Hand-over note from my visit to the truck builder.

They are developing a walk-behind pallet truck of 1,500 kg capacity and need a motorised polyurethane drive wheel: wheel, motor, gearing and parking brake as one unit under the steered carrier. They'll take 3,000 a year.

**Ratings:** wheel 210 x 70 mm, 24 V, 650 W. The wheel carries 700 kg, and half of that force sideways when it skids. They want at least 4 km/h, 400 N of pull at the tread in normal running and 1,200 N for a few seconds. The truck moves about a third of the time, in short runs.

**Braking:** with the supply cut, the unit must hold 1,200 N at the tread, worn or new. A fitter must be able to free it without current.

**Fit:** the carrier's face lies 230 mm above the floor. It has a short 50 mm spigot on the steering axis, over the middle of the tread, and four M10 screws, 96 mm apart along the travel and 40 mm along the axle. Cables aside, nothing may reach beyond 170 mm from the steering axis in plan. Everything but the wheel stays 20 mm clear of the floor. The mass limit is 22 kg.

**Electrics:** their controller has a three-phase output of 32 A, 90 A for seconds, on cables with M5 eyes. It wants three position signals at 5 V and has a separate 24 V brake output.

**Surroundings and service:** dusty warehouses with wet floors. No grease may reach the floor. A worn wheel must come off in the truck without opening the gearing.

**Our means:** we machine, cut gears, grind, fabricate and assemble. Regular suppliers cover all common castings, forgings, extrusions, plastics and rubber, sheet metal, heat treatment, coatings, electronics and catalogue parts.

**Design reasoning**

## What happens at the tread

The floor pushes up with 700 x 9.81 = 6,900 N. A skid adds 3,450 N sideways, which tilts the wheel with 3,450 x 0.105 = 362 N m. The pulls of 400 and 1,200 N need 42 and 126 N m at the wheel.

A 650 W motor at 3,000 rpm gives 2.1 N m. With 92 % assumed for the gearing, 42 N m needs a ratio of at least 22. At 4 km/h the wheel turns at 101 rpm, so the ratio can't exceed 30.

## Finding room for the motor and brake

A motor above the wheel is ruled out: between the carrier at 230 mm and the 210 mm wheel only 20 mm remain. So the motor lies on the wheel's axis, on one side, and the gearing on the other. An arm from the gear case reaches over the tread as a mounting pad, whose underside clears the top of the tread by about 6 mm.

The brake could sit behind the motor. The motor's rear cover already ends 139 mm from the steering axis, and the 38 mm brake would bring that to 177 mm, past the 170 mm limit. It goes outside the gear case instead.

The motor side has no arm, so the wheel can leave that way. Everything there must pass through the wheel's 148 mm bore. The fins measure 128 mm, and the terminal block's furthest corner lies about 71.5 mm from the axis, against 74.

## Two spur stages, out and back

The wheel must turn about the motor's axis. One planetary stage of 26:1 would need a ring with 25 times the sun's teeth: 300 teeth for a sun of 12, or 375 mm at module 1.25. Two planetary stages fit, but need two carriers and two sets of planets.

Two plain spur stages do it with four gears. A pinion of 12 teeth drives 60 at module 1.25. On the same countershaft, 14 teeth drive 74 internal teeth at module 1.5. Both centre distances are 45 mm, so the drive returns to its axis. The ratio is 5 x 74/14 = 26.4.

The motor pinion has two bearings of its own. Made in one with the motor shaft, it would run in four bearings on one line. A 10 mm hexagon with 0.15 mm of play joins the two and passes only torque.

The countershaft's second pinion is overhung. A full brake stop puts 180 N m on the wheel, or 3.45 kN on these teeth. The bearing beside them sees 3.45 x 44/26 = 5.8 kN from them alone. That calls for a roller bearing, rated at 14.3 kN static.

## Keeping the floor load out of the motor

The front shield carries a hollow nose inside the wheel. Two angular contact bearings, 100 x 125 x 13 mm, sit on it 25 mm apart and carry a toothed sleeve, to which the wheel is screwed. The load goes from the nose into the gear case and pad. The aluminium motor shell carries none of it.

Mounted back to back, the bearings' load lines meet the axis 77 mm apart, on either side of the tread's middle. The worse bearing takes 4.1 kN of weight and 362/0.0775 = 4.7 kN from the skid: 8.8 kN against a static rating of 18.3. Face to face, the lines would lie 27 mm apart and the load would reach 18.5 kN.

A retainer clamps the outer rings and an M100 x 1.5 nut the inner ones. Ground spacers between them set the fit and a light preload.

## A small brake on the fast shaft

Holding 126 N m at the wheel takes only 4.8 N m at the rotor. A brake of this size on the wheel itself would need 26 times the spring force.

Six springs of 60 N press an armature and a two-faced disc against a fixed plate. With friction of 0.30 and a mean radius of 26.5 mm, that holds 2 x 0.30 x 360 x 0.0265 = 5.7 N m, or 151 N m at the wheel. A 25 W coil opens it, with an estimated 670 N of pull across the 0.3 mm gap. Three hollow screws set the gap and reset it at 0.45 mm. Two M4 x 30 screws through the brake body pull the armature back without current.

## Motor, heat and position

The stator and rotor are a bought set, 105 x 50 mm. The stator is shrunk into a finned aluminium extrusion, 0.15 mm tight at most. Heating the shell to 150 °C opens it by about 0.3 mm.

At 24 V and 32 A the motor loses 768 - 650 = 118 W. The fins offer about 0.05 m², which in still air sheds roughly half a watt per kelvin. Continuous full power is therefore not claimed; short runs depend on the pauses and on heat flowing into the iron. Moving a third of the time averages 118/3 = 39 W, roughly 80 K above the air; the heat test must follow that cycle.

Three Hall sensors read an eight-pole ring on the shaft's rear end. Their board turns 5 degrees each way for trimming.

## How the pieces are made at 3,000 a year

The gear case, gear cover, front shield and wheel core are sand-cast in ductile iron. They carry the load, and patterns suit this volume. They get draft, and 2 mm of stock on most machined faces. The rear shield and rear cover are thin and full of bosses, so they are die-cast in A380 with 0.6 mm of stock.

The sleeve is a 42CrMo4 forging. Its relief bore of 119 mm exceeds the 116 mm tooth root, so a broach can run out. The other gears are hobbed in 16MnCr5 and case-hardened. The retainer, brake plate and armature are laser-cut; cap and terminal block are moulded.

The polyurethane tread is 11 mm thick. It is cast onto a primed rim with four grooves, 4 mm wide and 1 mm deep.

## Grease in, water out, and the leads

Three lip seals close the gear room: 130 x 150 at the sleeve, 22 x 35 toward the motor and 12 x 22 toward the brake. The sealed wheel bearings close the sleeve's other end. Once the gear cover is on, a weighed filling of grease enters by a hole at the ring gear and passes two 6 mm passages to the first stage. An M5 x 8 screw, set in thread-locker, plugs the hole. A relief valve keeps the pressure off the seals.

Foam gaskets seal the cap and terminal block. The rear cover has a drain at its bottom, and a rubber band covers the brake's gap.

The phase cables go on three M5 studs facing the pad. A 4 mm five-core cable serves the sensors, and a 4 mm two-core one the brake.

## Assembly and wheel changes

The motor is built onto the front shield first. The sleeve with its bearings follows from the nose end, then the nut and the gear case. Pinion and countershaft go in together, already meshed, because the pinion's bearings overlap the large gear. The gear cover, wheel and brake come last.

To change a wheel, the fitter lifts the truck, disconnects the phase and sensor cables and takes out ten M6 screws. Two jacking threads push the wheel off its pilot. It needs 184 mm of free travel over the motor, and the gear room stays shut.

## Check against the brief

- **700 kg and skid:** to be tested. The bearings hold with a factor of 2. The gear case is the weak spot: an estimated 260 MPa beside the countershaft's hole in a skid. EN-GJS-500-7, as in the other castings, yields at 320, which about 4,700 N sideways would reach. A factor of 320/260 = 1.2 is too little for the part that holds up the truck, so it is cast in EN-GJS-600-10: 470/260 = 1.8. How that iron takes blows has to be tested.
- **Speed:** met, 4.5 km/h at 3,000 rpm against 4, and 4.4 on a worn tread.
- **Pull:** 2.1 x 26.4 x 0.92 = 51 N m gives 486 N, and the 6 N m peak gives about 1,390 N. The torque suffices. Motor heat and the overhung pinion's life are to be tested; its flanks see an estimated 1,500 MPa at the peak. The sleeve's teeth bear the same, but no hardening is specified for their 42CrMo4 yet; it must be, and their life worked out.
- **Holding 1,200 N:** met by calculation. With the gap worn to 0.45 mm and friction at 0.30, it holds about 1,400 N. The friction value is to be tested.
- **Release without current:** met, with two M4 x 30 screws that the fitter has to bring.
- **Carrier:** met for height and threads. The pad lies 125 + 105 = 230 mm above the floor and has the given pilot and threads. The pilot still needs a fit; the truck builder must give the spigot's tolerance and its length, as the pad is 13 mm thick.
- **Swing:** met, 151 mm against 170.
- **Floor clearance:** met when new, open when worn: 24.5 mm under the gear case with a new tread; 4.5 mm of tread wear brings it down to the limit. A groove moulded into the tread's side wall, toward the motor, shows when the wheel is due: its outer edge lies at 204 mm diameter, and the tread may wear down to it. That is 3 mm of wear and leaves 1.5 mm for the casting's tolerance and the tread's flattening under load, which must be measured. If they take more, the groove has to move outward.
- **Mass:** estimated at 19 to 20 kg, to be weighed.
- **Controller:** met for voltage, signals and M5 eyes. Current isn't shown: 1,200 N needs 126/(26.4 x 0.92) = 5.2 N m, and the motor's maker must state the amperes for that, against 90, and for 2.1 N m, against 32. The brake output must supply 25/24 = 1.04 A, which the truck builder has to confirm.
- **Dust, water and grease:** to be tested. With a grease nipple, any surplus would leave by the relief valve and could reach the floor. So a screw plugs the hole, and the filling is weighed at assembly and leaves air under the valve. A run must set its weight and show that no grease gets out and that the filling lasts.
- **Wheel change in the truck:** the gearing stays shut, but the room isn't confirmed. The wheel's outer face travels to 35 + 184 = 219 mm from the steering axis, beyond the 170 mm granted, so we must ask whether the truck leaves that free at some steering angle.

Release waits for every test and open point in the list above, the brake's friction included.

design.py (build123d, millimetres) builds the pieces and their assembly, and ends with product, the parts list, where each made piece names the folder of its shop programs. Its other words: bodies: what moves as one, the first standing still; joins: how the copies of a body hold; joints: a tree, each at 0 in the pose drawn; after: joints that move first; stops: copies that meet at the end of a range; couples: gears, screws, belts and cables; springs: their two ends; cables: drawn only; order: each copy with the way it comes from, and how far; show: about six seconds of the product at work; stands: false if it is held, hung or bolted down; mounted: what a wall, door or bench holds; part_of: the larger machine; in_place: wound, tied or threaded where it sits; carries: the load of its use; yearly: how many are made in a year; spec: the ratings, loads, sizes and flows of such a product; drives: what moves each axis; tools: tool points with their payload; tolerances: datums, sizes and fits that matter, by piece. Part 1 of 3:

FILE: design.py
"""Horizontal traction drive wheel, 24 V, 650 W, for a walk-behind pallet truck.

Every piece of the drive line is drawn on the wheel's axis: z runs from the middle of the tread toward the brake,
+x points at the mounting pad, and angles count from +x. 
Outlines of round pieces are rows of (diameter, z), (diameter, z, chamfer) or (diameter, z, 0, radius)."""
import functools
import math

from build123d import *


# Fits
PRESS = 0.03  # a shaft in its hub
SEAT = 0.01  # a k5 journal in its bearing
SHRINK = 0.15  # off the shell's H7 bore, which grows 0.1 more than the stator when hot
END_FLOAT = 0.3  # of the countershaft and the motor pinion
PILOT_PLAY = 0.06  # taken off each spigot
CLEAR = {3: 3.4, 4: 4.5, 5: 5.5, 6: 6.6, 8: 9}  # screw holes
PITCH = {3: 0.5, 4: 0.7, 5: 0.8, 6: 1, 8: 1.25, 10: 1.5}
SAND_DRAFT = 1.5
DIE_DRAFT = 1.5
DIE_CORE_DRAFT = 2.5
STOCK = 2  # on the machined faces of sand castings
DIE_STOCK = 0.6  # on those of die castings
EDGE = 0.3  # broken where a hand meets it
GASKET_T, GASKET_GAP = 1.5, 1  # closed-cell foam, free and between its stops

# Bought parts: bore, outside, width
WHEEL_BEARING = (100, 125, 13)  # 71820 AC, angular contact at 25 degrees
BEARING_6203 = (17, 40, 12)
ROLLER_BEARING = (17, 40, 12)  # NJ 203
BEARING_6202 = (15, 35, 11)
BEARING_6201 = (12, 32, 10)
BEARING_6001 = (12, 28, 8)
CASE_SEAL = (130, 150, 10)
MOTOR_SEAL = (22, 35, 7)
BRAKE_SEAL = (12, 22, 5)
DOWEL_D, DOWEL_L = 6, 16
DOWEL_SLIP_D, DOWEL_POSITION = 6.03, 0.02  # reamed in the piece that lifts off, and the zone that each dowel hole lies in
ROTOR_KEY = (6, 32, 3.5)  # DIN 6885: width, length, depth in the shaft
GEAR_KEY = (5, 12, 3)
BRAKE_KEY = (3, 16, 1.8)
KEY_TOP_PLAY = 0.3
BORE_CLIP_T, BORE_CLIP_GROOVE, BORE_CLIP_SLOT = 1.75, 42.5, 1.85  # DIN 472 40
CLIP_T, CLIP_SLOT = 1, 1.1  # shaft circlips
HUB_CLIP = (9.6, 3.3, 1.8, 1.5, 2.4)  # DIN 471 10: groove, lug, band, plier hole, gap
SHAFT_CLIP = (16.2, 3.8, 2.3, 1.7, 3.3)  # DIN 471 17
WAVE_H = 1.7  # wave washer at its working height

# Gears: module, teeth, profile shift
PINION = (1.25, 12, 0.4)
LARGE_GEAR = (1.25, 60, -0.4)
LAY_PINION = (1.5, 14, 0.4)
RING_GEAR = (1.5, 74, 0.4)
BACKLASH = 0.08  # off each wheel's teeth
LAY_CROWN = 0.02  # hobbed along each flank of the overhung pinion, which tilts 2 to 4 mrad under load; drawn straight
CENTRES = PINION[0] * (PINION[1] + LARGE_GEAR[1]) / 2
FIRST_RATIO = LARGE_GEAR[1] / PINION[1]
SECOND_RATIO = RING_GEAR[1] / LAY_PINION[1]
RING_TIP_D = 109.6  # shortened to clear the pinion's root
RING_Z = (18, 36)
GEAR_Z = (52, 66)

# Wheel
TREAD_D, TREAD_W = 210, 70
TREAD_SLOPE, TREAD_R = 3.5, 4  # each side wall leans in and is rounded into the crown
WEAR_MARK_D, WEAR_MARK_W = 204, 1  # a groove in the side wall toward the motor; the wheel is due when the tread has worn down to it
CORE_D, CORE_BORE = 188, 148
RIM_BORE, WEB_Z = 176, -22
BOND_GROOVES_Z, BOND_GROOVE_W, BOND_GROOVE_D = (-24, -8, 8, 24), 4, 186
WHEEL_PCD, WHEEL_SCREWS, WHEEL_SCREW = 163, 10, 6
WHEEL_ANGLES = [(k + 0.5) * 360 / WHEEL_SCREWS for k in range(WHEEL_SCREWS)]
JACK_ANGLES = (108, 288)
WHEEL_SINK_D, WHEEL_SEAT_Z = 10.5, -28.5
FACE_Z = TREAD_W / 2

# Toothed sleeve, on two angular contact bearings that are clamped back to back: the outer rings by a retainer, the inner ones by a nut.
# Their load lines meet the axis 77 apart, on each side of the tread's middle: a skid puts 8.8 kN on the worse one, against 18.3 static.
WHEEL_BEARINGS_Z = (-26.5, -1.5)
BEARINGS_END_Z = WHEEL_BEARINGS_Z[1] + WHEEL_BEARING[2]
SLEEVE_END_Z = WHEEL_BEARINGS_Z[0] + 0.1  # the outer ring stands proud, so that the retainer grips it
SLEEVE_FLANGE_D, SLEEVE_FLANGE_Z = 175, -12
SLEEVE_D, SLEEVE_RELIEF_D, SLEEVE_PILOT_D = 138, 119, CORE_BORE - 0.1
SLEEVE_BORE, NOSE_D = WHEEL_BEARING[1] - 0.03, WHEEL_BEARING[0] - 0.02  # N6 for the rings that turn, g6 for those that stand
SPACER_D, SPACER_BORE = 124.8, 118  # its length is ground to make up for the outer rings' widths and the bore's depth, so that the last ring stands proud
INNER_SPACER_D, INNER_SPACER_BORE = 106, 100.2  # its length is ground to suit each pair of bearings, so that the nut preloads them lightly
SPACER_L = WHEEL_BEARINGS_Z[1] - WHEEL_BEARINGS_Z[0] - WHEEL_BEARING[2]
RETAINER_D, RETAINER_BORE, RETAINER_T = 146, 118, 3
RETAINER_PCD, RETAINER_ANGLES, RETAINER_SINK_D = 137, range(0, 360, 45), 7
RETAINER_Z = WHEEL_BEARINGS_Z[0] - RETAINER_T
LOCK_THREAD, LOCK_PITCH, LOCK_NUT_D, LOCK_NUT_H = 100, 1.5, 108, 5  # the nut passes through the ring gear
LOCK_SLOT_W, LOCK_SLOT_DEEP, LOCK_SLOT_ANGLES = 6, 1.5, (0, 90)  # across its face, for a castellated tube spanner
LOCK_NUT_Z = (BEARINGS_END_Z, BEARINGS_END_Z + LOCK_NUT_H)

# Motor
FINS, FIN_D, FIN_ROOT_D = 44, 128, 115
FIN_TIP_R, FIN_ROOT_W = 1.1, 3.6
SHELL_Z = (-100, -39)
SPIGOT_D, SPIGOT_L, SPIGOT_ROOM = 111, 3, 3.5
STATOR_D, STATOR_BORE, STATOR_Z = 105, 62, (-96, -46)
STATOR_SEAT_D, STATOR_STOP_D = STATOR_D - SHRINK, 102
STATOR_TAB_W, STATOR_TAB_H, STATOR_TAB_PLAY = 3, 1.2, 0.2  # the laminations' index tab, over a tooth of phase U, runs in a groove under a fin
SLOTS, POLES, AIR_GAP, MAGNET_T = 12, 8, 0.5, 3
MAGNET_ARC = 0.85 * 360 / POLES
YOKE_D, TOOTH_W, TOOTH_TIP, SLOT_MOUTH = 90, 8.5, 2.5, 3
COIL_R, COIL_BUILD, COIL_HEAD = (34, 43), (4.2, 6.5), 8.5
COIL_SIDE_GAP, COIL_END_GAP = 0.25, 0.5  # for the slot liner beside a tooth, and the insulation under a coil's head
TIE_PCD, TIE_SCREW, TIE_ANGLES = 121, 5, (45, 135, 225, 315)
WASHER_T = 1.2

# Front shield with the bearing nose
FRONT_D, FRONT_BACK_Z = 134, -30.5
NOSE_END_Z, NOSE_FREE_D, NOSE_SHOULDER_D = 37, 97.8, 106
NOSE_RELIEF = (NOSE_FREE_D, BEARINGS_END_Z - 2.3, BEARINGS_END_Z)  # behind the thread
NOSE_ROOM_D, NOSE_ROOM_Z, NOSE_HUB_D, NOSE_HUB_Z = 85, 8, 50, -3
NOSE_PILOT_D, NOSE_PILOT_Z, NOSE_LIP_D = 52, 26, 26
FRONT_BEARING_Z, MOTOR_SEAL_Z = 8, 0
NOSE_PCD, NOSE_SCREW, NOSE_THREAD_L = 78, 8, 17
NOSE_ANGLES, NOSE_DOWEL_ANGLES = (60, 108, 156, 204, 252, 300), (84, 276)
NOSE_DOWEL_Z = 28
POCKET_D, POCKET_Z, GREASE_WAY_W, GREASE_WAY_Z = 29, LOCK_NUT_Z[1], 12, 26.2
FRONT_BEARING_END_Z = FRONT_BEARING_Z + BEARING_6203[2]
FRONT_CLIP_GROOVE = (BORE_CLIP_GROOVE, FRONT_BEARING_END_Z, FRONT_BEARING_END_Z + BORE_CLIP_SLOT)
SHAFT_GROOVE = (SHAFT_CLIP[0], FRONT_BEARING_END_Z, FRONT_BEARING_END_Z + CLIP_SLOT)

# Rear shield and cover
SEAM_Z, SHIELD_D, SHIELD_WEB = -110, 120, 3
LUG_W, LUG_R = 13, 65.5
REAR_BEARING_Z, REAR_HUB_D, REAR_HUB_Z, REAR_HOLE_D = -114, 43, (-118.5, -102), 24
COVER_D, COVER_END_Z, COVER_DRAFT = 116, -139, 1
COVER_RIM_Z = SEAM_Z - 0.3  # the cover seats on the shield's posts, and liquid gasket fills the seam
COVER_BORE, COVER_WALL, COVER_HOLE_D = 107.5, 2.5, 27
CHANNEL_W, CHANNEL_R = 14, 55.7
DRAIN_D, VENT_Z, VENT_ANGLE = 3, -127, 135
DRAIN_ANGLE, COVER_DRAIN_PCD, SHIELD_DRAIN_PCD = 167, 100, 97  # at the bottom in the truck, beside the lowest post
COVER_PCD, COVER_SCREW, COVER_ANGLES = 92, 4, (75, 180, 285)
POST_D, POST_Z, POST_THREAD_L, POST_CORE_D = 10.5, -122, 8.5, 3.1
WELL_D, WELL_Z = 8, -125
PILOT_RING, PILOT_RING_H = (101, 107), 2.5  # diameters and height
PHASE_HOLE_D, PHASE_PCD, PHASE_ANGLES = 6, 76, (90, 120, 150)  # a lead rises from a coil of each phase

# Terminal block, on a flat of the rear cover
FLAT_X, FLAT_INSIDE_X, FLAT_W, FLAT_Z = 53, 49.5, 64, -115.5
STUD_PITCH, STUD_Z, STUD_HOLE_D = 14, -127, 10.5
BLOCK_L, BLOCK_W, BLOCK_T, BLOCK_SCREW_Y = 62, 22, 4, 26.5
BLOCK_X = FLAT_X + GASKET_GAP
BLOCK_BOSS_D, BLOCK_BOSS_X, BARRIER_T, BARRIER_X = 10, 48, 1.8, 68
BLOCK_GASKET, BLOCK_GASKET_R, BLOCK_FOOT_L = (45, 20), 2, 7.4
STUD_THREAD, STUD_D, STUD_AF = 5, 6, 8
STUD_X, STUD_HEX_X, STUD_KNURL_X = (41, 69.5), (55, 60), (49, 53.5)
STUD_RELIEF, CUP_D, CUP_L = (3.9, STUD_HEX_X[1], STUD_HEX_X[1] + 1.3), 3, 6  # behind the thread, and the solder cup

# Sensor cap and Hall board
CAP_D, CAP_END_Z = 53, -149
CAP_RIM_Z = COVER_END_Z - GASKET_GAP
CAP_FOOT_D, CAP_GASKET_BORE = 5.6, 46.8
CAP_WALL, CAP_PCD, CAP_ANGLES, CAP_WELL_D = 1.8, 41, (0, 120, 240), 6.2
CABLE_D, CABLE_ANGLE, CABLE_Z = 4, 300, -143.2
GROMMET_NECK_D, GROMMET_D = 5.6, 7
CAP_INSIDE_R, NOTCH_W, NOTCH_DRAFT = CAP_WALL / 2, GROMMET_NECK_D - 0.2, 4
SMALL_SCREW, SMALL_THREAD_L, SMALL_BOSS_D = 3, 6, 8
BOARD_D, BOARD_T, BOARD_Z = 30, 1.6, -141.7
BOARD_PCD, BOARD_ANGLES, BOARD_EAR_D, BOARD_HOLE_D = 37, (60, 180), 10, 3.2
BOARD_TRIM = 5  # degrees that its slots let the board turn each way, 20 electrical
BOARD_SLOT_L = BOARD_HOLE_D + BOARD_PCD * math.sin(math.radians(BOARD_TRIM))
HALL_PCD, PAD_ROW_R, PAD_PITCH = 15, 11.8, 2.2  # sensors, and the row of holes for the cable
TARGET = (10, 20, 5)  # eight-pole ring
TARGET_Z, TARGET_FLAT_X = -139, 4  # the flat lies in line with the rotor's key, and a north pole of ring and rotor stands over each

# Motor shaft and pinion
ROTOR_SEAT_D = 20
SOCKET_D, SOCKET_Z, SOCKET_DRILL_D, SOCKET_DRILL_Z = 16.8, (26, 39.5), 10.3, 23.5
TAIL_AF, TAIL_D, TAIL_Z, TAIL_PLAY = 10, 11.4, (27, 41), 0.15  # the pinion's hexagon floats in the shaft's socket and passes only torque
PINION_Z = (51, 67)
PINION_BEARINGS_Z = (PINION_Z[0] - BEARING_6001[2], PINION_Z[1])
PINION_FLOOR_Z = PINION_Z[1] + BEARING_6001[2] + END_FLOAT
HUB_SEAT_D, BRAKE_SHAFT_END_Z = 10, 104.5  # under the seal's lip, which so passes keyway and groove unhurt
CENTRE_HOLE_D = 3

# Countershaft and large gear
LAY_START_Z, GEAR_BORE, GEAR_HUB_D, GEAR_RIM_D, GEAR_DISH = 17.5, 15, 24, 62, 3
LAY_BEARINGS_Z = (39, 66)

# Gear case with the mounting pad
AXIS_H = 125  # from the pad's face to the axis
PAD_W, PAD_END_Z, PAD_R = 130, -31, 6
PAD_T = 13
PAD_HOLES, PAD_SCREW, PAD_PILOT_D = (96, 40), 10, 50  # the steering carrier's face
WALL_Z, CASE_FACE_Z = (38, 46), 51
LIP_D, LIP_Z = 161, 26.5
CASE_SPIGOT_Z, CASE_HOLE_D, LAY_HOLE_D = 33, 24, 35
PASSAGE_D, PASSAGE_PCD, PASSAGE_ANGLES = 6, 40, (132, 228)  # for grease and air, between the two gear rooms
CASE_SINK_D, CASE_SEAT_Z = 14, 42.5
FILL_THREAD, FILL_PCD, FILL_ANGLE, FILL_SEAT_D, FILL_Z = 5, 128, 135, 10, 45  # a weighed filling of grease goes in at the ring gear, and a screw plugs the hole, clear of the cover's edge
FLANGE_CIRCLES = ((6, 58), (CENTRES, 61))  # x and radius of the joint's two ends
CASE_W, JOINT_W = 150, 124  # the wall's width, and what is faced of it
CHEEK_T, CHEEK_RIDGE = 10, ((-15, WALL_Z[1]), (20, 61), (95, 76))  # a cheek on each edge of the wall: x and z of its ridge
GUSSET_X, GUSSET_GAP, GUSSET_R = 91, 116, 20  # a gusset from each edge of the wall to the pad, beside the tread

# Gear cover
BOSS_D, BRAKE_FACE_Z = 84, 80
FLANGE_Z, FLANGE_SEAT_Z, FLANGE_SINK_D = 58, 56.5, 11
DOME_CIRCLES, DOME_Z, DOME_WALL = ((0, 37), (CENTRES, 47.5)), 73, 5
LAY_BOSS_D, LAY_RELIEF_D, LAY_RELIEF = 44, 26, 0.7
LAY_FLOOR_Z = LAY_BEARINGS_Z[1] + BEARING_6201[2] + END_FLOAT
BRAKE_SEAL_Z, BRAKE_LIP_D = PINION_FLOOR_Z + 0.5, 16
BRAKE_PILOT_D, BRAKE_PILOT_Z = 40, 82
VALVE_THREAD, VALVE_BOSS_D, VALVE_X, VALVE_Z = 6, 15, 76, 76  # the relief valve, at the top in the truck
CASE_SCREW, CASE_DOWELS_XY, CASE_DOWEL_Z = 6, ((22, 52), (22, -52)), 42

# Brake
BRAKE_D, BRAKE_END_Z = 83, 118
BRAKE_GROOVE = (82, 98.2, 99.2)
PLATE_T, DISC_T, ARMATURE_T, BRAKE_GAP = 2.8, 5, 4.7, 0.3
DISC_D, ARMATURE_D, ARMATURE_BORE = 61, 81, 28
LINING_BORE, DISC_RELIEF = 44, 0.5  # only the rim of the disc rubs
PLATE_BORE, PLATE_HOLE_D = BRAKE_PILOT_D + 0.3, 4.8  # ISO 273 coarse for M4
DISC_Z = BRAKE_FACE_Z + PLATE_T
ARMATURE_Z = DISC_Z + DISC_T
MAGNET_Z = ARMATURE_Z + ARMATURE_T + BRAKE_GAP
BRAKE_PCD, BRAKE_SCREW, BRAKE_ANGLES, BRAKE_THREAD_L = 72, 4, (60, 180, 300), 8.2
BRAKE_SINK_D, BRAKE_SEAT_Z = 7.5, 114
# Three hollow screws set the gap and hold the armature and its springs on the body
BRAKE_SLEEVE_D, BRAKE_SLEEVE_PITCH, BRAKE_SLEEVE_BORE, BRAKE_SLEEVE_PLAY = 7, 0.75, 4.3, 0.3
BRAKE_SLEEVE_AF, BRAKE_SLEEVE_HEAD, BRAKE_SLEEVE_L, BRAKE_SLEEVE_THREAD_L = 8, (9, 3.5), 16.5, 8
BRAKE_TAP_L = 9
RELEASE_SCREW, RELEASE_ANGLES = 4, (105, 285)  # two M4 x 30 through the body draw the armature back without current
COIL_ROOM, COIL_ROOM_Z = (42, 62), 110
BRAKE_BORE, PLUG_HOLE_D, PLUG_WALL = 28, 25, 3
SPRING_ANGLES = range(30, 360, 60)
SPRING_D, SPRING_WIRE, SPRING_COILS, SPRING_FREE = 6, 1, 8, 21.2  # 60 N each
SPRING_POCKET_D, SPRING_POCKET_L = 6.5, 15
SPRING_L = SPRING_POCKET_L + BRAKE_GAP
LEAD_Z, LEAD_SLOT_W = 103, 6  # the slot is open to the pole face, so that the coil goes in with its lead
HUB_AF, HUB_D, HUB_Z, HUB_PLAY = 22, 24.4, (82.6, 101.6), 0.3
HUB_GROOVE = (HUB_CLIP[0], HUB_Z[1], HUB_Z[1] + CLIP_SLOT)
BAND_D, BAND_WAIST_D, BAND_Z, BAND_LAND = 86, 84.6, (80.3, 96), 5
BAND_BORE = 81.6  # as moulded, before it is stretched on

PLUG_L, PLUG_W, PLUG_H, BOOT_L = 41, 21, 13, 12.3
PLUG_AT, PLUG_HEADING = (-41.5, -40.5), 223
MARKER_D, MARKER_ENDS = 4.8, ((-90, -83.5, 4.6), (-103, -88, 2.6))


def polar(d, angles, x=0):
    """Points on a circle of diameter d about (x, 0)."""
    return [(x + d / 2 * math.cos(math.radians(a)), d / 2 * math.sin(math.radians(a))) for a in angles]


def lean(height, draft):
    """What a diameter gains or loses by its draft."""
    return 2 * abs(height) * math.tan(math.radians(draft))


def tip_d(gear):
    module, teeth, shift = gear
    return module * (teeth + 2 + 2 * shift)


CASE_SCREWS_XY = polar(100, (100, 260)) + polar(108, (27, 90, 270, 333), CENTRES)
NOSE_DOWELS_XY = polar(NOSE_PCD, NOSE_DOWEL_ANGLES)
FILL_XY, VALVE_XY = polar(FILL_PCD, [FILL_ANGLE])[0], (VALVE_X, 0)
STUDS_Y, BLOCK_SCREWS_Y = (-STUD_PITCH, 0, STUD_PITCH), (-BLOCK_SCREW_Y, BLOCK_SCREW_Y)

TREAD_OUTSIDE = [(CORE_D, -FACE_Z), (CORE_D + 2, -FACE_Z), (TREAD_D, TREAD_SLOPE - FACE_Z, 0, TREAD_R), (TREAD_D, FACE_Z - TREAD_SLOPE, 0, TREAD_R), (CORE_D + 2, FACE_Z), (CORE_D, FACE_Z)]
CORE_OUTSIDE = [(CORE_D, -FACE_Z), (CORE_D, FACE_Z)]
CORE_INSIDE = [(CORE_BORE, -FACE_Z, 0.5), (CORE_BORE, WEB_Z, 0.8), (RIM_BORE, WEB_Z, 0, 1), (RIM_BORE, FACE_Z, 1)]
BOND_GROOVES = [(BOND_GROOVE_D, z - BOND_GROOVE_W / 2, z + BOND_GROOVE_W / 2) for z in BOND_GROOVES_Z]

SLEEVE_OUTSIDE = [(SLEEVE_PILOT_D, SLEEVE_END_Z, 0.8), (SLEEVE_PILOT_D, WEB_Z, 0, 0.5), (SLEEVE_FLANGE_D, WEB_Z, 0.8), (SLEEVE_FLANGE_D, SLEEVE_FLANGE_Z, 0.8),
                  (SLEEVE_D, SLEEVE_FLANGE_Z, 0, 3), (SLEEVE_D, RING_Z[0] + 2, 1), (CASE_SEAL[0], RING_Z[0] + 2, 0, 1), (CASE_SEAL[0], RING_Z[1], 1)]
SLEEVE_INSIDE = [(SLEEVE_BORE, SLEEVE_END_Z, 0.6), (SLEEVE_BORE, BEARINGS_END_Z, 0, 0.5), (SLEEVE_RELIEF_D, BEARINGS_END_Z, 0.3), (SLEEVE_RELIEF_D, RING_Z[0], 0, 0.5),
                 (RING_TIP_D, RING_Z[0], 0.5), (RING_TIP_D, RING_Z[1], 0.5)]
LOCK_NUT_OUTSIDE = [(LOCK_NUT_D, z, 0.4) for z in LOCK_NUT_Z]

SHELL_OUTSIDE = [(SPIGOT_D - PILOT_PLAY, SHELL_Z[0] - SPIGOT_L, 0.5), (SPIGOT_D - PILOT_PLAY, SHELL_Z[0], 0, 0.4), (FIN_D + 1, SHELL_Z[0]),
                 (FIN_D + 1, SHELL_Z[1]), (SPIGOT_D - PILOT_PLAY, SHELL_Z[1], 0, 0.4), (SPIGOT_D - PILOT_PLAY, SHELL_Z[1] + SPIGOT_L, 0.5)]
SHELL_INSIDE = [(STATOR_SEAT_D, SHELL_Z[0] - SPIGOT_L, 0.8), (STATOR_SEAT_D, STATOR_Z[1], 0, 0.4), (STATOR_STOP_D, STATOR_Z[1]), (STATOR_STOP_D, SHELL_Z[1] + SPIGOT_L, 0.5)]

FRONT_OUTSIDE = [(FRONT_D, SHELL_Z[1], 0.8), (FRONT_D, FRONT_BACK_Z, 0.8), (NOSE_SHOULDER_D, FRONT_BACK_Z, 0, 0.5), (NOSE_SHOULDER_D, WHEEL_BEARINGS_Z[0], 0.3),
                 (NOSE_D, WHEEL_BEARINGS_Z[0], 0, 0.5), (NOSE_D, LOCK_NUT_Z[1]), (NOSE_FREE_D, LOCK_NUT_Z[1] + LOCK_PITCH), (NOSE_FREE_D, NOSE_END_Z, 1)]
FRONT_RECESS = [(SPIGOT_D, SHELL_Z[1], 0.5), (SPIGOT_D, SHELL_Z[1] + SPIGOT_ROOM, 0, 0.4)]
FRONT_ROOM = [(NOSE_ROOM_D, SHELL_Z[1] + SPIGOT_ROOM), (NOSE_ROOM_D - lean(NOSE_ROOM_Z - SHELL_Z[1] - SPIGOT_ROOM, 2), NOSE_ROOM_Z, 0, 5),
              (NOSE_HUB_D + lean(NOSE_ROOM_Z - NOSE_HUB_Z, 5), NOSE_ROOM_Z, 0, 5), (NOSE_HUB_D, NOSE_HUB_Z, 0, 2)]
FRONT_BORE = [(NOSE_LIP_D, NOSE_HUB_Z), (NOSE_LIP_D, MOTOR_SEAL_Z), (MOTOR_SEAL[1], MOTOR_SEAL_Z, 0, 0.4), (MOTOR_SEAL[1], FRONT_BEARING_Z, 0.4), (BEARING_6203[1], FRONT_BEARING_Z, 0, 0.4),
              (BEARING_6203[1], NOSE_PILOT_Z, 0.6), (NOSE_PILOT_D, NOSE_PILOT_Z, 0, 0.4), (NOSE_PILOT_D, NOSE_END_Z, 0.6)]

REAR_REGISTER = [(SPIGOT_D, SHELL_Z[0], 0.5), (SPIGOT_D, SHELL_Z[0] - SPIGOT_ROOM, 0, 0.4)]
REAR_BORE = [(BEARING_6202[1], REAR_HUB_Z[1], 0.5), (BEARING_6202[1], REAR_BEARING_Z - WAVE_H, 0, 0.2)]

SHAFT_OUTSIDE = [(TARGET[0] - 0.05, TARGET_Z, 0.5), (TARGET[0] - 0.05, TARGET_Z + TARGET[2], 0, 0.2), (BEARING_6202[0] - 0.5, TARGET_Z + TARGET[2], 0.4), (BEARING_6202[0] - 0.5, REAR_BEARING_Z - 2),
                 (BEARING_6202[0] + SEAT, REAR_BEARING_Z - 1), (BEARING_6202[0] + SEAT, REAR_BEARING_Z + BEARING_6202[2], 0, 0.5), (ROTOR_SEAT_D + PRESS, REAR_BEARING_Z + BEARING_6202[2], 0.6),
                 (ROTOR_SEAT_D + PRESS, STATOR_Z[1], 0, 0.4), (MOTOR_SEAL[0], STATOR_Z[1]), (MOTOR_SEAL[0], FRONT_BEARING_Z, 0.8), (BEARING_6203[0] + SEAT, FRONT_BEARING_Z, 0, 0.5),
                 (BEARING_6203[0] + SEAT, FRONT_BEARING_END_Z + 3), (SOCKET_D, FRONT_BEARING_END_Z + 4), (SOCKET_D, SOCKET_Z[1], 0.5)]
SOCKET_MOUTH = (SOCKET_DRILL_D, SOCKET_Z[1], 0.9)
PINION_OUTSIDE = [(TAIL_D, TAIL_Z[0], 1), (TAIL_D, TAIL_Z[1]), (BEARING_6001[0] + SEAT, TAIL_Z[1] + 1), (BEARING_6001[0] + SEAT, PINION_Z[0], 0, 0.3), (tip_d(PINION), PINION_Z[0], 1),
                  (tip_d(PINION), PINION_Z[1], 1), (BEARING_6001[0] + SEAT, PINION_Z[1], 0, 0.3), (BEARING_6001[0] + SEAT, HUB_Z[0] - 1.2), (BRAKE_SEAL[0] - 0.8, HUB_Z[0]),
                  (HUB_SEAT_D, HUB_Z[0], 0, 0.2), (HUB_SEAT_D, BRAKE_SHAFT_END_Z, 0.8)]
LAY_OUTSIDE = [(tip_d(LAY_PINION), LAY_START_Z, 0.8), (tip_d(LAY_PINION), LAY_BEARINGS_Z[0], 0.5), (ROLLER_BEARING[0] + SEAT, LAY_BEARINGS_Z[0], 0, 0.5), (ROLLER_BEARING[0] + SEAT, CASE_FACE_Z - 0.3, 0.3),
               (GEAR_BORE + PRESS, CASE_FACE_Z - 0.3, 0, 0.5), (GEAR_BORE + PRESS, LAY_BEARINGS_Z[1] - 0.3, 0.4), (BEARING_6201[0] + SEAT, LAY_BEARINGS_Z[1] - 0.3, 0, 0.5),
               (BEARING_6201[0] + SEAT, LAY_BEARINGS_Z[1] + BEARING_6201[2], 0.6)]

BRAKE_OUTSIDE = [(BRAKE_D, MAGNET_Z, 0.4), (BRAKE_D, BRAKE_END_Z, 1)]
BRAKE_INSIDE = [(BRAKE_BORE, MAGNET_Z, 0.4), (BRAKE_BORE, BRAKE_END_Z - PLUG_WALL, 0, 0.4), (PLUG_HOLE_D, BRAKE_END_Z - PLUG_WALL), (PLUG_HOLE_D, BRAKE_END_Z, 0.4)]
HUB_OUTSIDE = [(HUB_D, HUB_Z[0], 0.8), (HUB_D, HUB_Z[1], 0.8)]
HUB_INSIDE = [(HUB_SEAT_D + 0.02, HUB_Z[0], 0.3), (HUB_SEAT_D + 0.02, HUB_Z[1], 0.3)]
BRAKE_SLEEVE_OUTSIDE = [(BRAKE_SLEEVE_HEAD[0], 0, 0.4), BRAKE_SLEEVE_HEAD, (BRAKE_SLEEVE_D, BRAKE_SLEEVE_HEAD[1], 0, 0.2), (BRAKE_SLEEVE_D, BRAKE_SLEEVE_L, 0.5)]
STUD_OUTSIDE = [(STUD_D, STUD_X[0], 0.3), (STUD_D, STUD_HEX_X[0], 0, 0.2), (STUD_AF + 2, STUD_HEX_X[0]), (STUD_AF + 2, STUD_HEX_X[1]), (STUD_THREAD, STUD_HEX_X[1]), (STUD_THREAD, STUD_X[1], 0.6)]


def half_section(outline):
    """The half section of a round piece, from its rows."""
    with BuildSketch(mode=Mode.PRIVATE) as section:
        points = [(row[0] / 2, row[1]) for row in outline]
        with BuildLine():
            Polyline(*points, close=True)
        make_face()
        for row, point in zip(outline, points):
            corner = section.vertices().sort_by_distance((*point, 0))[0]
            if len(row) == 3:
                chamfer(corner, row[2])
            elif len(row) == 4:
                fillet(corner, row[3])
    return Plane.XZ * section.sketch


def ring_section(bore, outside, z0, z1, edge=0):
    """The half section of a plain ring."""
    broken = (edge,) if edge else ()
    inner = broken if bore else ()
    return half_section([(bore, z0, *inner), (outside, z0, *broken), (outside, z1, *broken), (bore, z1, *inner)])


def on_axis(rows):
    """An outline that is closed along the axis."""
    return [(0, rows[0][1]), *rows, (0, rows[-1][1])]


def level(z):
    return Plane.XY.offset(z)


def bore(d, z0, z1, spots=((0, 0),), point=0):
    """Holes from z0 to z1 in the piece that is being built; point: the angle of the drill that leaves its cone at z1."""
    cone = math.copysign(d / 2 / math.tan(math.radians(point / 2)), z1 - z0) if point else 0
    tool = revolve(half_section([(0, z0), (d, z0), (d, z1), (0, z1 + cone)]), Axis.Z, mode=Mode.PRIVATE)
    add([Pos(*spot) * tool for spot in spots], mode=Mode.SUBTRACT)


def break_mouths(d, z, way, spots):
    """Breaks the edge of holes in the piece that is being built; they run that way from z."""
    tool = revolve(half_section([(0, z), (d + 2 * EDGE, z), (d - 2 * EDGE, z + way * 2 * EDGE), (0, z + way * 2 * EDGE)]), Axis.Z, mode=Mode.PRIVATE)
    add([Pos(*spot) * tool for spot in spots], mode=Mode.SUBTRACT)


def tapped(d, z0, length, spots, pitch=None):
    """Blind threads: the tap goes length from z0, its drill three pitches further."""
    pitch = pitch or PITCH[d]
    bore(d - pitch, z0, z0 + length + math.copysign(3 * pitch, length), spots, point=140)
    bore(d, z0, z0 + length, spots)


def hexagon(across_flats, z0, z1, mode=Mode.ADD):
    """A hexagonal prism in the piece that is being built, with a corner on +x."""
    with BuildSketch(level(z0), mode=Mode.PRIVATE) as section:
        RegularPolygon(across_flats / 2, 6, major_radius=False)
    return extrude(section.sketch, amount=z1 - z0, mode=mode)


def egg(circles, grow=0):
    """Two circles on the x axis and the tangents between them."""
    (x0, r0), (x1, r1) = [(x, r + grow) for x, r in circles]
    c = (r0 - r1) / (x1 - x0)
    s = math.sqrt(1 - c * c)
    a, b = (x0 + r0 * c, r0 * s), (x1 + r1 * c, r1 * s)
    with BuildSketch(mode=Mode.PRIVATE) as outline:
        with BuildLine():
            ThreePointArc(a, (x0 - r0, 0), (a[0], -a[1]))
            Line((a[0], -a[1]), (b[0], -b[1]))
            ThreePointArc((b[0], -b[1]), (x1 + r1, 0), b)
            Line(b, a)
        make_face()
    return outline.sketch


def flank(gear, inner_r, outer_r, thinner):
    """Radii and half angles of one involute tooth, from inner_r to outer_r."""
    module, teeth, shift = gear
    press = math.radians(20)
    base = module * teeth / 2 * math.cos(press)
    half = (math.pi / 2 + 2 * shift * math.tan(press) - thinner / module) / teeth + math.tan(press) - press
    rolls = [math.sqrt(max(r / base, 1) ** 2 - 1) for r in (inner_r, outer_r)]
    steps = [rolls[0] + (rolls[1] - rolls[0]) * k / 4 for k in range(5)]
    return [(base * math.hypot(1, t), half - t + math.atan(t)) for t in steps]


def toothed(gear, root_r, tip_r, thinner):
    """The outline of a spur gear with a tooth on +x."""
    side, step = flank(gear, root_r, tip_r, thinner), 2 * math.pi / gear[1]
    at = lambda r, a: (r * math.cos(a), r * math.sin(a))
    foot = side[0][1]
    with BuildLine(mode=Mode.PRIVATE) as tooth:
        for way in (-1, 1):
            Spline(*[at(r, way * a) for r, a in side])
            if side[0][0] > root_r + 0.01:
                Line(at(root_r, way * foot), at(side[0][0], way * foot))
        ThreePointArc(*[at(tip_r, way * side[-1][1]) for way in (-1, 0, 1)])
        ThreePointArc(*[at(root_r, a) for a in (foot, step / 2, step - foot)])
    return Face(Wire([turn * edge for turn in PolarLocations(0, gear[1]) for edge in tooth.edges()]))


def tooth_gaps(gear):
    """What the hob takes out of a blank."""
    tip_r = tip_d(gear) / 2
    return Face(Wire.make_circle(tip_r + 0.5), [toothed(gear, tip_r - 2.25 * gear[0], tip_r + 0.1, BACKLASH).outer_wire()])


RING_ROOT_R = RING_GEAR[0] * (RING_GEAR[1] / 2 + 1.25 + RING_GEAR[2])


def key_seat(key, shaft_d, z):
    """A closed keyway on +x of the shaft that is being built."""
    width, length, depth = key
    with BuildSketch(Plane.YZ.offset(shaft_d / 2 - depth), mode=Mode.PRIVATE) as slot:
        with Locations((0, z)):
            SlotOverall(length + 0.1, width, rotation=90)
    extrude(slot.sketch, amount=depth + 1, mode=Mode.SUBTRACT)


def keyway_top(key, shaft_d):
    return shaft_d / 2 - key[2] + key[0] + KEY_TOP_PLAY


def keyway(key, shaft_d, z0, z1):
    """An open keyway on +x of the hub that is being built."""
    with BuildSketch(level(z0), mode=Mode.PRIVATE) as slot:
        Rectangle(keyway_top(key, shaft_d), key[0], align=(Align.MIN, Align.CENTER))
    extrude(slot.sketch, amount=z1 - z0, mode=Mode.SUBTRACT)


def centre_hole(z, way):
    """A 60 degree centre in the end of the shaft that is being built."""
    revolve(half_section([(0, z), (CENTRE_HOLE_D, z), (0, z + way * CENTRE_HOLE_D / 2 * math.sqrt(3))]), Axis.Z, mode=Mode.SUBTRACT)


def cross_hole(d, z, start, length, angle=0):
    """A radial hole in the piece that is being built."""
    with BuildSketch(Plane.YZ.rotated((0, 0, angle)).offset(start), mode=Mode.PRIVATE) as circle:
        with Locations((0, z)):
            Circle(d / 2)
    extrude(circle.sketch, amount=length, mode=Mode.SUBTRACT)


def edges_at(part, z):
    return part.edges().filter_by(lambda e: abs(e.bounding_box().min.Z - z) < 0.01 and abs(e.bounding_box().max.Z - z) < 0.01)


# Wheel

def make_tread():
    with BuildPart() as tread:
        revolve(half_section(TREAD_OUTSIDE), Axis.Z)
        revolve(ring_section(WEAR_MARK_D - 2 * WEAR_MARK_W, WEAR_MARK_D, -FACE_Z, TREAD_SLOPE - FACE_Z), Axis.Z, mode=Mode.SUBTRACT)
        for d, z0, z1 in BOND_GROOVES:
            revolve(ring_section(d, CORE_D + 1, z0, z1), Axis.Z)
    return tread.part


def make_wheel_core():
    with BuildPart() as core:
        revolve(half_section(CORE_OUTSIDE + CORE_INSIDE[::-1]), Axis.Z)
        for d, z0, z1 in BOND_GROOVES:
            revolve(ring_section(d, CORE_D + 1, z0, z1), Axis.Z, mode=Mode.SUBTRACT)
        bore(CLEAR[WHEEL_SCREW], -FACE_Z, WEB_Z, polar(WHEEL_PCD, WHEEL_ANGLES))
        bore(WHEEL_SINK_D, -FACE_Z, WHEEL_SEAT_Z, polar(WHEEL_PCD, WHEEL_ANGLES))
        bore(WHEEL_SCREW, -FACE_Z, WEB_Z, polar(WHEEL_PCD, JACK_ANGLES))
        break_mouths(WHEEL_SINK_D, -FACE_Z, 1, polar(WHEEL_PCD, WHEEL_ANGLES))
    return core.part


def make_toothed_sleeve():
    with BuildPart() as sleeve:
        revolve(half_section(SLEEVE_OUTSIDE + SLEEVE_INSIDE[::-1]), Axis.Z)
        extrude(level(RING_Z[0] - 1) * toothed(RING_GEAR, RING_TIP_D / 2 - 0.2, RING_ROOT_R, -BACKLASH), amount=RING_Z[1] - RING_Z[0] + 2, dir=(0, 0, 1), mode=Mode.SUBTRACT)
        bore(WHEEL_SCREW, WEB_Z, SLEEVE_FLANGE_Z, polar(WHEEL_PCD, WHEEL_ANGLES))
        tapped(SMALL_SCREW, SLEEVE_END_Z, SMALL_THREAD_L, polar(RETAINER_PCD, RETAINER_ANGLES))
    return sleeve.part


def make_bearing_spacer():
    with BuildPart() as spacer:
        revolve(ring_section(SPACER_BORE, SPACER_D, 0, SPACER_L), Axis.Z)
    return spacer.part


def make_inner_spacer():
    with BuildPart() as spacer:
        revolve(ring_section(INNER_SPACER_BORE, INNER_SPACER_D, 0, SPACER_L), Axis.Z)
    return spacer.part


def make_bearing_retainer():
    """It runs a millimetre behind the front shield's flange, clear of the tie bolts' tips, and screens the bearing's seal."""
    with BuildPart() as retainer:
        revolve(ring_section(RETAINER_BORE, RETAINER_D, 0, RETAINER_T), Axis.Z)
        with Locations([Pos(*spot) * Rot(180, 0, 0) for spot in polar(RETAINER_PCD, RETAINER_ANGLES)]):
            CounterSinkHole(CLEAR[SMALL_SCREW] / 2, RETAINER_SINK_D / 2, RETAINER_T, 90)
    return retainer.part


def make_lock_nut():
    with BuildPart() as nut:
        revolve(half_section([(LOCK_THREAD, LOCK_NUT_Z[0]), *LOCK_NUT_OUTSIDE, (LOCK_THREAD, LOCK_NUT_Z[1])]), Axis.Z)
        with BuildSketch(level(LOCK_NUT_Z[1])):
            for angle in LOCK_SLOT_ANGLES:
                Rectangle(LOCK_NUT_D + 2, LOCK_SLOT_W, rotation=angle)
        extrude(amount=-LOCK_SLOT_DEEP, mode=Mode.SUBTRACT)
    return nut.part


# Motor

def fin_section():
    """The shell's extruded outline; each tie bolt lies between two fins."""
    tip = FIN_D / 2 - FIN_TIP_R
    with BuildSketch(mode=Mode.PRIVATE) as fin:
        with BuildLine():
            Polyline((tip, FIN_TIP_R), (FIN_ROOT_D / 2 - 0.1, FIN_ROOT_W / 2), (FIN_ROOT_D / 2 - 0.1, -FIN_ROOT_W / 2), (tip, -FIN_TIP_R))
            ThreePointArc((tip, -FIN_TIP_R), (FIN_D / 2, 0), (tip, FIN_TIP_R))
        make_face()
    with BuildSketch(mode=Mode.PRIVATE) as section:
        Circle(FIN_ROOT_D / 2)
        with PolarLocations(0, FINS):
            add(fin.sketch)
        fillet(section.vertices().filter_by(lambda v: math.hypot(v.X, v.Y) < FIN_ROOT_D / 2 + 0.01), 1)
    return section.sketch


def stator_groove():
    """The extruded groove for the stator's tab, as a slot from the axis."""
    with BuildSketch(mode=Mode.PRIVATE) as groove:
        RectangleRounded(STATOR_D / 2 + STATOR_TAB_H + STATOR_TAB_PLAY, STATOR_TAB_W + 2 * STATOR_TAB_PLAY, 0.4, align=(Align.MIN, Align.CENTER))
    return groove.sketch


def make_finned_shell():
    with BuildPart() as shell:
        extrude(level(SHELL_Z[0] - SPIGOT_L - 1) * (fin_section() - stator_groove()), amount=SHELL_Z[1] - SHELL_Z[0] + 2 * SPIGOT_L + 2, dir=(0, 0, 1))
        revolve(half_section(SHELL_OUTSIDE + SHELL_INSIDE[::-1]), Axis.Z, mode=Mode.INTERSECT)
    return shell.part


def make_front_shield():
    with BuildPart() as shield:
        revolve(half_section(FRONT_OUTSIDE[::-1] + FRONT_RECESS + FRONT_ROOM + FRONT_BORE), Axis.Z)
        revolve(ring_section(NOSE_RELIEF[0], FRONT_D, *NOSE_RELIEF[1:]), Axis.Z, mode=Mode.SUBTRACT)
        bore(*FRONT_CLIP_GROOVE)
        bore(POCKET_D, NOSE_END_Z, POCKET_Z, [(CENTRES, 0)])  # room for the countershaft's pinion
        with BuildSketch(level(GREASE_WAY_Z)):  # way of the grease, from the pocket to the coupling
            Rectangle(CENTRES, GREASE_WAY_W, align=(Align.MIN, Align.CENTER))
        extrude(amount=NOSE_END_Z - NOSE_PILOT_Z, mode=Mode.SUBTRACT)
        tapped(NOSE_SCREW, NOSE_END_Z, -NOSE_THREAD_L, polar(NOSE_PCD, NOSE_ANGLES))
        bore(DOWEL_D - 0.2, NOSE_END_Z, NOSE_DOWEL_Z - 2, NOSE_DOWELS_XY, point=140)
        bore(DOWEL_D, NOSE_END_Z, NOSE_DOWEL_Z - 1, NOSE_DOWELS_XY)
        bore(TIE_SCREW, SHELL_Z[1], FRONT_BACK_Z, polar(TIE_PCD, TIE_ANGLES))
    return shield.part


@functools.cache
def rear_shield_casting():
    """As it leaves the die, which parts at the rim."""
    rim, floor, seat = SHELL_Z[0] + DIE_STOCK, SEAM_Z + SHIELD_WEB, REAR_BEARING_Z - WAVE_H + DIE_STOCK
    mouth, hub_mouth = SPIGOT_D - 2 * DIE_STOCK, BEARING_6202[1] - 2 * DIE_STOCK
    with BuildPart() as shield:
        revolve(half_section([
            (SHIELD_D + lean(rim - SEAM_Z, DIE_DRAFT), rim), (SHIELD_D, SEAM_Z, 0, 0.8), (REAR_HUB_D + 1, SEAM_Z, 0, 1.5), (REAR_HUB_D, REAR_HUB_Z[0], 0, 1.5),
            (REAR_HOLE_D, REAR_HUB_Z[0]), (REAR_HOLE_D + 0.5, seat), (hub_mouth - lean(REAR_HUB_Z[1] - seat, DIE_CORE_DRAFT), seat, 0, 1), (hub_mouth, REAR_HUB_Z[1]),
            (REAR_HUB_D, REAR_HUB_Z[1], 0, 1), (REAR_HUB_D + 1, floor, 0, 1.5), (mouth - 1, floor, 0, 1.5), (mouth, rim)]), Axis.Z)
        with BuildSketch(level(rim)):  # lugs for the tie bolts
            with Locations([Rot(0, 0, a) * Pos(LUG_R + 0.3, 0) for a in TIE_ANGLES]):
                RectangleRounded(LUG_R - SPIGOT_D / 2 + 3, LUG_W + 0.6, 2.5, align=(Align.MAX, Align.CENTER))
            Circle(SPIGOT_D / 2 + 0.5, mode=Mode.SUBTRACT)
        extrude(amount=SEAM_Z - rim, taper=DIE_DRAFT)
        with BuildSketch(level(SEAM_Z)):  # cored for the drill
            with Locations(polar(TIE_PCD, TIE_ANGLES)):
                Circle(TIE_SCREW / 2)
        extrude(amount=rim - SEAM_Z, taper=DIE_CORE_DRAFT, mode=Mode.SUBTRACT)
        inner, outer = PILOT_RING
        revolve(half_section([(inner, SEAM_Z), (outer, SEAM_Z), (outer - 0.3, SEAM_Z - PILOT_RING_H, 0.5), (inner + 0.5, SEAM_Z - PILOT_RING_H)]), Axis.Z)
        with BuildSketch(level(SEAM_Z)):  # posts for the cover
            with Locations(polar(COVER_PCD, COVER_ANGLES)):
                Circle(POST_D / 2 + 0.5)
        extrude(amount=POST_Z - SEAM_Z, taper=DIE_CORE_DRAFT)
        with BuildSketch(level(POST_Z)):  # cored for the tap's drill
            with Locations(polar(COVER_PCD, COVER_ANGLES)):
                Circle(POST_CORE_D / 2)
        extrude(amount=POST_THREAD_L + 1, taper=DIE_DRAFT, mode=Mode.SUBTRACT)
        with BuildSketch(level(SEAM_Z)):  # ribs from the hub to the posts
            with Locations([Rot(0, 0, a) * Pos(REAR_HUB_D / 2 - 1, 0) for a in COVER_ANGLES]):
                Rectangle((COVER_PCD - REAR_HUB_D) / 2, SHIELD_WEB, align=(Align.MIN, Align.CENTER))
        extrude(amount=-2 * SHIELD_WEB, taper=DIE_CORE_DRAFT)
        with BuildSketch(level(SEAM_Z)):  # ways of the phase leads
            with Locations(polar(PHASE_PCD, PHASE_ANGLES)):
                Circle(PHASE_HOLE_D / 2 + 0.3)
        extrude(amount=SHIELD_WEB + 1, taper=5, mode=Mode.SUBTRACT)
    return shield.part


def make_rear_shield():
    with BuildPart() as shield:
        add(rear_shield_casting())
        split(bisect_by=level(SHELL_Z[0]), keep=Keep.BOTTOM)
        for ((d, z, edge), floor), inside in ((REAR_REGISTER, STATOR_D), (REAR_BORE, 0)):
            revolve(half_section([(inside, z), (d + 2 * edge, z), (d, z - edge), floor, (inside, floor[1])]), Axis.Z, mode=Mode.SUBTRACT)
        bore(CLEAR[TIE_SCREW], SEAM_Z, SHELL_Z[0], polar(TIE_PCD, TIE_ANGLES))
        tapped(COVER_SCREW, POST_Z, POST_THREAD_L, polar(COVER_PCD, COVER_ANGLES))
        bore(DRAIN_D, SEAM_Z, SEAM_Z + SHIELD_WEB, polar(SHIELD_DRAIN_PCD, [DRAIN_ANGLE]))
    return shield.part


def rear_cover_room():
    """What the core leaves: behind the terminal block's flat the wall steps inward, below the shield's pilot ring."""
    roof, step = COVER_END_Z + COVER_WALL, SEAM_Z - PILOT_RING_H - 0.5
    with BuildPart(mode=Mode.PRIVATE) as room:
        revolve(half_section(on_axis([(COVER_HOLE_D, COVER_END_Z), (COVER_HOLE_D + 0.5, roof), (COVER_BORE - lean(COVER_RIM_Z - COVER_END_Z, DIE_DRAFT), roof, 0, 1.5), (COVER_BORE, COVER_RIM_Z)])), Axis.Z)
        with BuildSketch(Plane.XZ):
            Polygon((FLAT_INSIDE_X - lean(step - roof, DIE_DRAFT) / 2, roof), (COVER_D, roof), (COVER_D, step), (FLAT_INSIDE_X, step), align=None)
        extrude(amount=FLAT_W, both=True, mode=Mode.SUBTRACT)
    return room.part

@functools.cache
def rear_cover_casting():
    """As it leaves the die, which parts at the rim."""
    depth, roof = COVER_RIM_Z - COVER_END_Z, COVER_END_Z + COVER_WALL
    flat, shelf = FLAT_X + DIE_STOCK + lean(depth, COVER_DRAFT) / 2, FLAT_Z - DIE_STOCK
    with BuildPart() as cover:
        revolve(half_section(on_axis([(COVER_D, COVER_RIM_Z), (COVER_D - lean(depth, COVER_DRAFT), COVER_END_Z, 0, 1)])), Axis.Z)
        with BuildSketch(level(COVER_RIM_Z)):  # the terminal block's flat
            RectangleRounded(flat, FLAT_W + lean(depth, COVER_DRAFT), 2, align=(Align.MIN, Align.CENTER))
        extrude(amount=-depth, taper=COVER_DRAFT)
        with BuildSketch(Plane.XZ):
            Polygon((flat - lean(depth, COVER_DRAFT) / 2, COVER_END_Z), (COVER_D, COVER_END_Z), (COVER_D, shelf), (flat - lean(COVER_RIM_Z - shelf, COVER_DRAFT) / 2, shelf), align=None)
        extrude(amount=FLAT_W, both=True, mode=Mode.SUBTRACT)
        add(rear_cover_room(), mode=Mode.SUBTRACT)
        with BuildSketch(level(COVER_END_Z)):  # channels for the tie bolts' heads
            with Locations([Rot(0, 0, a) * Pos(CHANNEL_R - lean(depth, COVER_DRAFT) / 2, 0) for a in TIE_ANGLES]):
                RectangleRounded(LUG_W, CHANNEL_W + 1, 1.5, align=(Align.MIN, Align.CENTER))
        extrude(amount=depth, taper=COVER_DRAFT, mode=Mode.SUBTRACT)
        with BuildSketch(level(COVER_END_Z + 1)):  # screw wells, run into the wall
            with Locations([Rot(0, 0, a) * Pos(COVER_PCD / 2 + 6, 0) for a in COVER_ANGLES]):
                SlotCenterToCenter(12, WELL_D + 6.5)
            Circle(COVER_BORE / 2 + 2, mode=Mode.INTERSECT)
        extrude(amount=POST_Z - COVER_END_Z - 1, taper=DIE_CORE_DRAFT)
        for spot in polar(COVER_PCD, COVER_ANGLES):
            revolve(Pos(*spot) * half_section(on_axis([(WELL_D + lean(WELL_Z - COVER_END_Z, DIE_CORE_DRAFT), COVER_END_Z), (WELL_D, WELL_Z, 0, 0.4)])), Axis((*spot, 0), (0, 0, 1)), mode=Mode.SUBTRACT)
        with BuildSketch(level(roof)):  # bosses for the cap's and the board's screws
            with Locations(polar(CAP_PCD, CAP_ANGLES) + polar(BOARD_PCD, BOARD_ANGLES)):
                Circle(SMALL_BOSS_D / 2 + 0.3)
        extrude(amount=SMALL_THREAD_L - COVER_WALL, taper=5)
        fillet(edges_at(cover, roof).filter_by(lambda e: COVER_HOLE_D / 2 + 1 < e.distance_to((0, 0, roof)) < COVER_PCD / 2 + 4), 0.8)
        with BuildSketch(level(COVER_END_Z)):
            with Locations(polar(BOARD_PCD, BOARD_ANGLES)):
                Circle(SMALL_BOSS_D / 2 - 0.5)
        extrude(amount=BOARD_Z - COVER_END_Z, taper=5)
    return cover.part


def make_rear_cover():
    with BuildPart() as cover:
        add(rear_cover_casting())
        bore(CLEAR[COVER_SCREW], WELL_Z, POST_Z, polar(COVER_PCD, COVER_ANGLES))
        bore(SMALL_SCREW, BOARD_Z, COVER_END_Z + SMALL_THREAD_L, polar(CAP_PCD, CAP_ANGLES) + polar(BOARD_PCD, BOARD_ANGLES))
        bore(DRAIN_D, COVER_END_Z, COVER_END_Z + 2 * COVER_WALL, polar(COVER_DRAIN_PCD, [DRAIN_ANGLE]))
        cross_hole(DRAIN_D, VENT_Z, COVER_BORE / 2 - 3, 10, VENT_ANGLE)
        with Locations((FLAT_X, 0, FLAT_Z)):
            Box(COVER_D, COVER_D, COVER_D, align=(Align.MIN, Align.CENTER, Align.MAX), mode=Mode.SUBTRACT)
        with BuildSketch(Plane.YZ.offset(FLAT_X)):
            with Locations([(y, STUD_Z) for y in STUDS_Y]):
                Circle(STUD_HOLE_D / 2)
            with Locations([(y, STUD_Z) for y in BLOCK_SCREWS_Y]):
                Circle(COVER_SCREW / 2)
        extrude(amount=-10, mode=Mode.SUBTRACT)
    return cover.part


def sensor_cap_outside():
    """The cap's outer body with its screw wells, which the cavity forms."""
    depth = CAP_RIM_Z - CAP_END_Z
    with BuildPart(mode=Mode.PRIVATE) as cap:
        revolve(half_section(on_axis([(CAP_D, CAP_RIM_Z), (CAP_D - lean(depth, 1), CAP_END_Z, 0, 0.8)])), Axis.Z)
        with BuildSketch(level(CAP_END_Z)):
            with Locations(polar(CAP_PCD, CAP_ANGLES)):
                Circle(CAP_WELL_D / 2 + 0.15)
        extrude(amount=depth - CAP_WALL, taper=1, mode=Mode.SUBTRACT)
    return cap.part


def grommet_notch(width):
    """A half round about the cable, whose flanks open toward the cap's rim along +y."""
    rise, side = CAP_RIM_Z - CABLE_Z, polar(width, [-NOTCH_DRAFT])[0]
    mouth = side[0] + lean(rise - side[1], NOTCH_DRAFT) / 2
    with BuildSketch(mode=Mode.PRIVATE) as notch:
        with BuildLine():
            Polyline(side, (mouth, rise), (-mouth, rise), (-side[0], side[1]))
            ThreePointArc((-side[0], side[1]), (0, -width / 2), side)
        make_face()
    return notch.sketch


def cap_window():
    """The notch for the grommet, through the cap's wall."""
    start = Plane.YZ.rotated((0, 0, CABLE_ANGLE)).offset(CAP_D / 2 - CAP_WALL - 2)
    return extrude(start * Pos(0, CABLE_Z) * grommet_notch(NOTCH_W), amount=CAP_WALL + 4, dir=start.z_dir, mode=Mode.PRIVATE)


def make_sensor_cap():
    depth, inside = CAP_RIM_Z - CAP_END_Z - CAP_WALL, CAP_D - 2 * CAP_WALL
    with BuildPart() as cap:
        add(sensor_cap_outside())
        with BuildSketch(level(CAP_RIM_Z)) as room:
            Circle(inside / 2)
            with Locations([Rot(0, 0, a) * Pos(CAP_PCD / 2 + 5, 0) for a in CAP_ANGLES]):
                SlotCenterToCenter(10, CAP_WELL_D + 3, mode=Mode.SUBTRACT)
            fillet(room.vertices().filter_by(lambda v: math.hypot(v.X, v.Y) > inside / 2 - 0.01), 1.5)
        extrude(amount=-depth, taper=1, mode=Mode.SUBTRACT)
        fillet(edges_at(cap, CAP_RIM_Z - depth), CAP_INSIDE_R)
        with BuildSketch(level(CAP_RIM_Z)):  # feet, which limit the gasket's squeeze
            with Locations(polar(CAP_PCD, CAP_ANGLES)):
                Circle(CAP_FOOT_D / 2)
        extrude(amount=GASKET_GAP, taper=1)
        bore(CLEAR[SMALL_SCREW], CAP_RIM_Z - CAP_WALL, COVER_END_Z, polar(CAP_PCD, CAP_ANGLES))
        add(cap_window(), mode=Mode.SUBTRACT)
    return cap.part


def make_cap_gasket():
    with BuildPart() as gasket:
        revolve(ring_section(CAP_GASKET_BORE, CAP_D, 0, GASKET_T), Axis.Z)
    return gasket.part


def make_terminal_stud():
    """Along z, which counts as x of the drive line. Its hexagon and its knurled shank are moulded into the block."""
    with BuildPart() as stud:
        hexagon(STUD_AF, *STUD_X)
        revolve(half_section(on_axis(STUD_OUTSIDE)), Axis.Z, mode=Mode.INTERSECT)
        revolve(ring_section(STUD_RELIEF[0], STUD_AF, *STUD_RELIEF[1:]), Axis.Z, mode=Mode.SUBTRACT)
        bore(CUP_D, STUD_X[0], STUD_X[0] + CUP_L, point=140)
    return stud.part


def terminal_block_body():
    """The moulding without the studs' room."""
    top = BLOCK_X + BLOCK_T
    with BuildPart(mode=Mode.PRIVATE) as block:
        with BuildSketch(level(BLOCK_X)):
            RectangleRounded(BLOCK_W, BLOCK_L, 2)
        extrude(amount=BLOCK_T, taper=1)
        with BuildSketch(level(top)):  # barriers beside each phase, and a wall that ties them and stiffens the plate
            width = BLOCK_W - 1
            Rectangle(width, 3 * STUD_PITCH + BARRIER_T)
            with Locations([(BARRIER_T, y) for y in STUDS_Y]):
                RectangleRounded(width, STUD_PITCH - BARRIER_T, 1.5, mode=Mode.SUBTRACT)
        extrude(amount=BARRIER_X - top, taper=0.75)
        with BuildSketch(level(BLOCK_X)):  # bosses, which line the cover's holes
            with Locations([(0, y) for y in STUDS_Y]):
                Circle(BLOCK_BOSS_D / 2)
        extrude(amount=BLOCK_BOSS_X - BLOCK_X, taper=1)
        with BuildSketch(level(BLOCK_X)):  # feet, which take the screws' force and limit the gasket's squeeze
            with Locations([(0, y) for y in BLOCK_SCREWS_Y]):
                RectangleRounded(BLOCK_GASKET[1], BLOCK_FOOT_L, 1.5)
        extrude(amount=-GASKET_GAP, taper=1)
        for y in BLOCK_SCREWS_Y:
            with BuildSketch(level(FLAT_X)):
                with Locations((0, y)):
                    Circle(CLEAR[COVER_SCREW] / 2)
            extrude(amount=top - FLAT_X, taper=-0.5, mode=Mode.SUBTRACT)
    return block.part


def make_terminal_block():
    stud = make_terminal_stud()
    with BuildPart() as block:
        add(terminal_block_body())
        with Locations([(0, y) for y in STUDS_Y]):
            add(stud, mode=Mode.SUBTRACT)
    return block.part


def make_block_gasket():
    with BuildPart() as gasket:
        with BuildSketch():
            RectangleRounded(BLOCK_GASKET[1], BLOCK_GASKET[0], BLOCK_GASKET_R)
            with Locations([(0, y) for y in STUDS_Y]):
                Circle(STUD_HOLE_D / 2, mode=Mode.SUBTRACT)
        extrude(amount=GASKET_T)
    return gasket.part


def board_outline():
    with BuildSketch(mode=Mode.PRIVATE) as outline:
        Circle(BOARD_D / 2)
        with Locations([Rot(0, 0, a) * Pos(BOARD_PCD / 4, 0) for a in BOARD_ANGLES]):
            SlotCenterToCenter(BOARD_PCD / 2, BOARD_EAR_D)
        fillet(outline.vertices().filter_by(lambda v: abs(math.hypot(v.X, v.Y) - BOARD_D / 2) < 0.01), 1.5)
    return outline.sketch


def make_hall_board():
    with BuildPart() as board:
        extrude(board_outline(), amount=BOARD_T, dir=(0, 0, 1))
        with BuildSketch():
            with Locations([Rot(0, 0, a) * Pos(BOARD_PCD / 2, 0) for a in BOARD_ANGLES]):
                SlotOverall(BOARD_SLOT_L, BOARD_HOLE_D, rotation=90)
        extrude(amount=BOARD_T, mode=Mode.SUBTRACT)
    return board.part
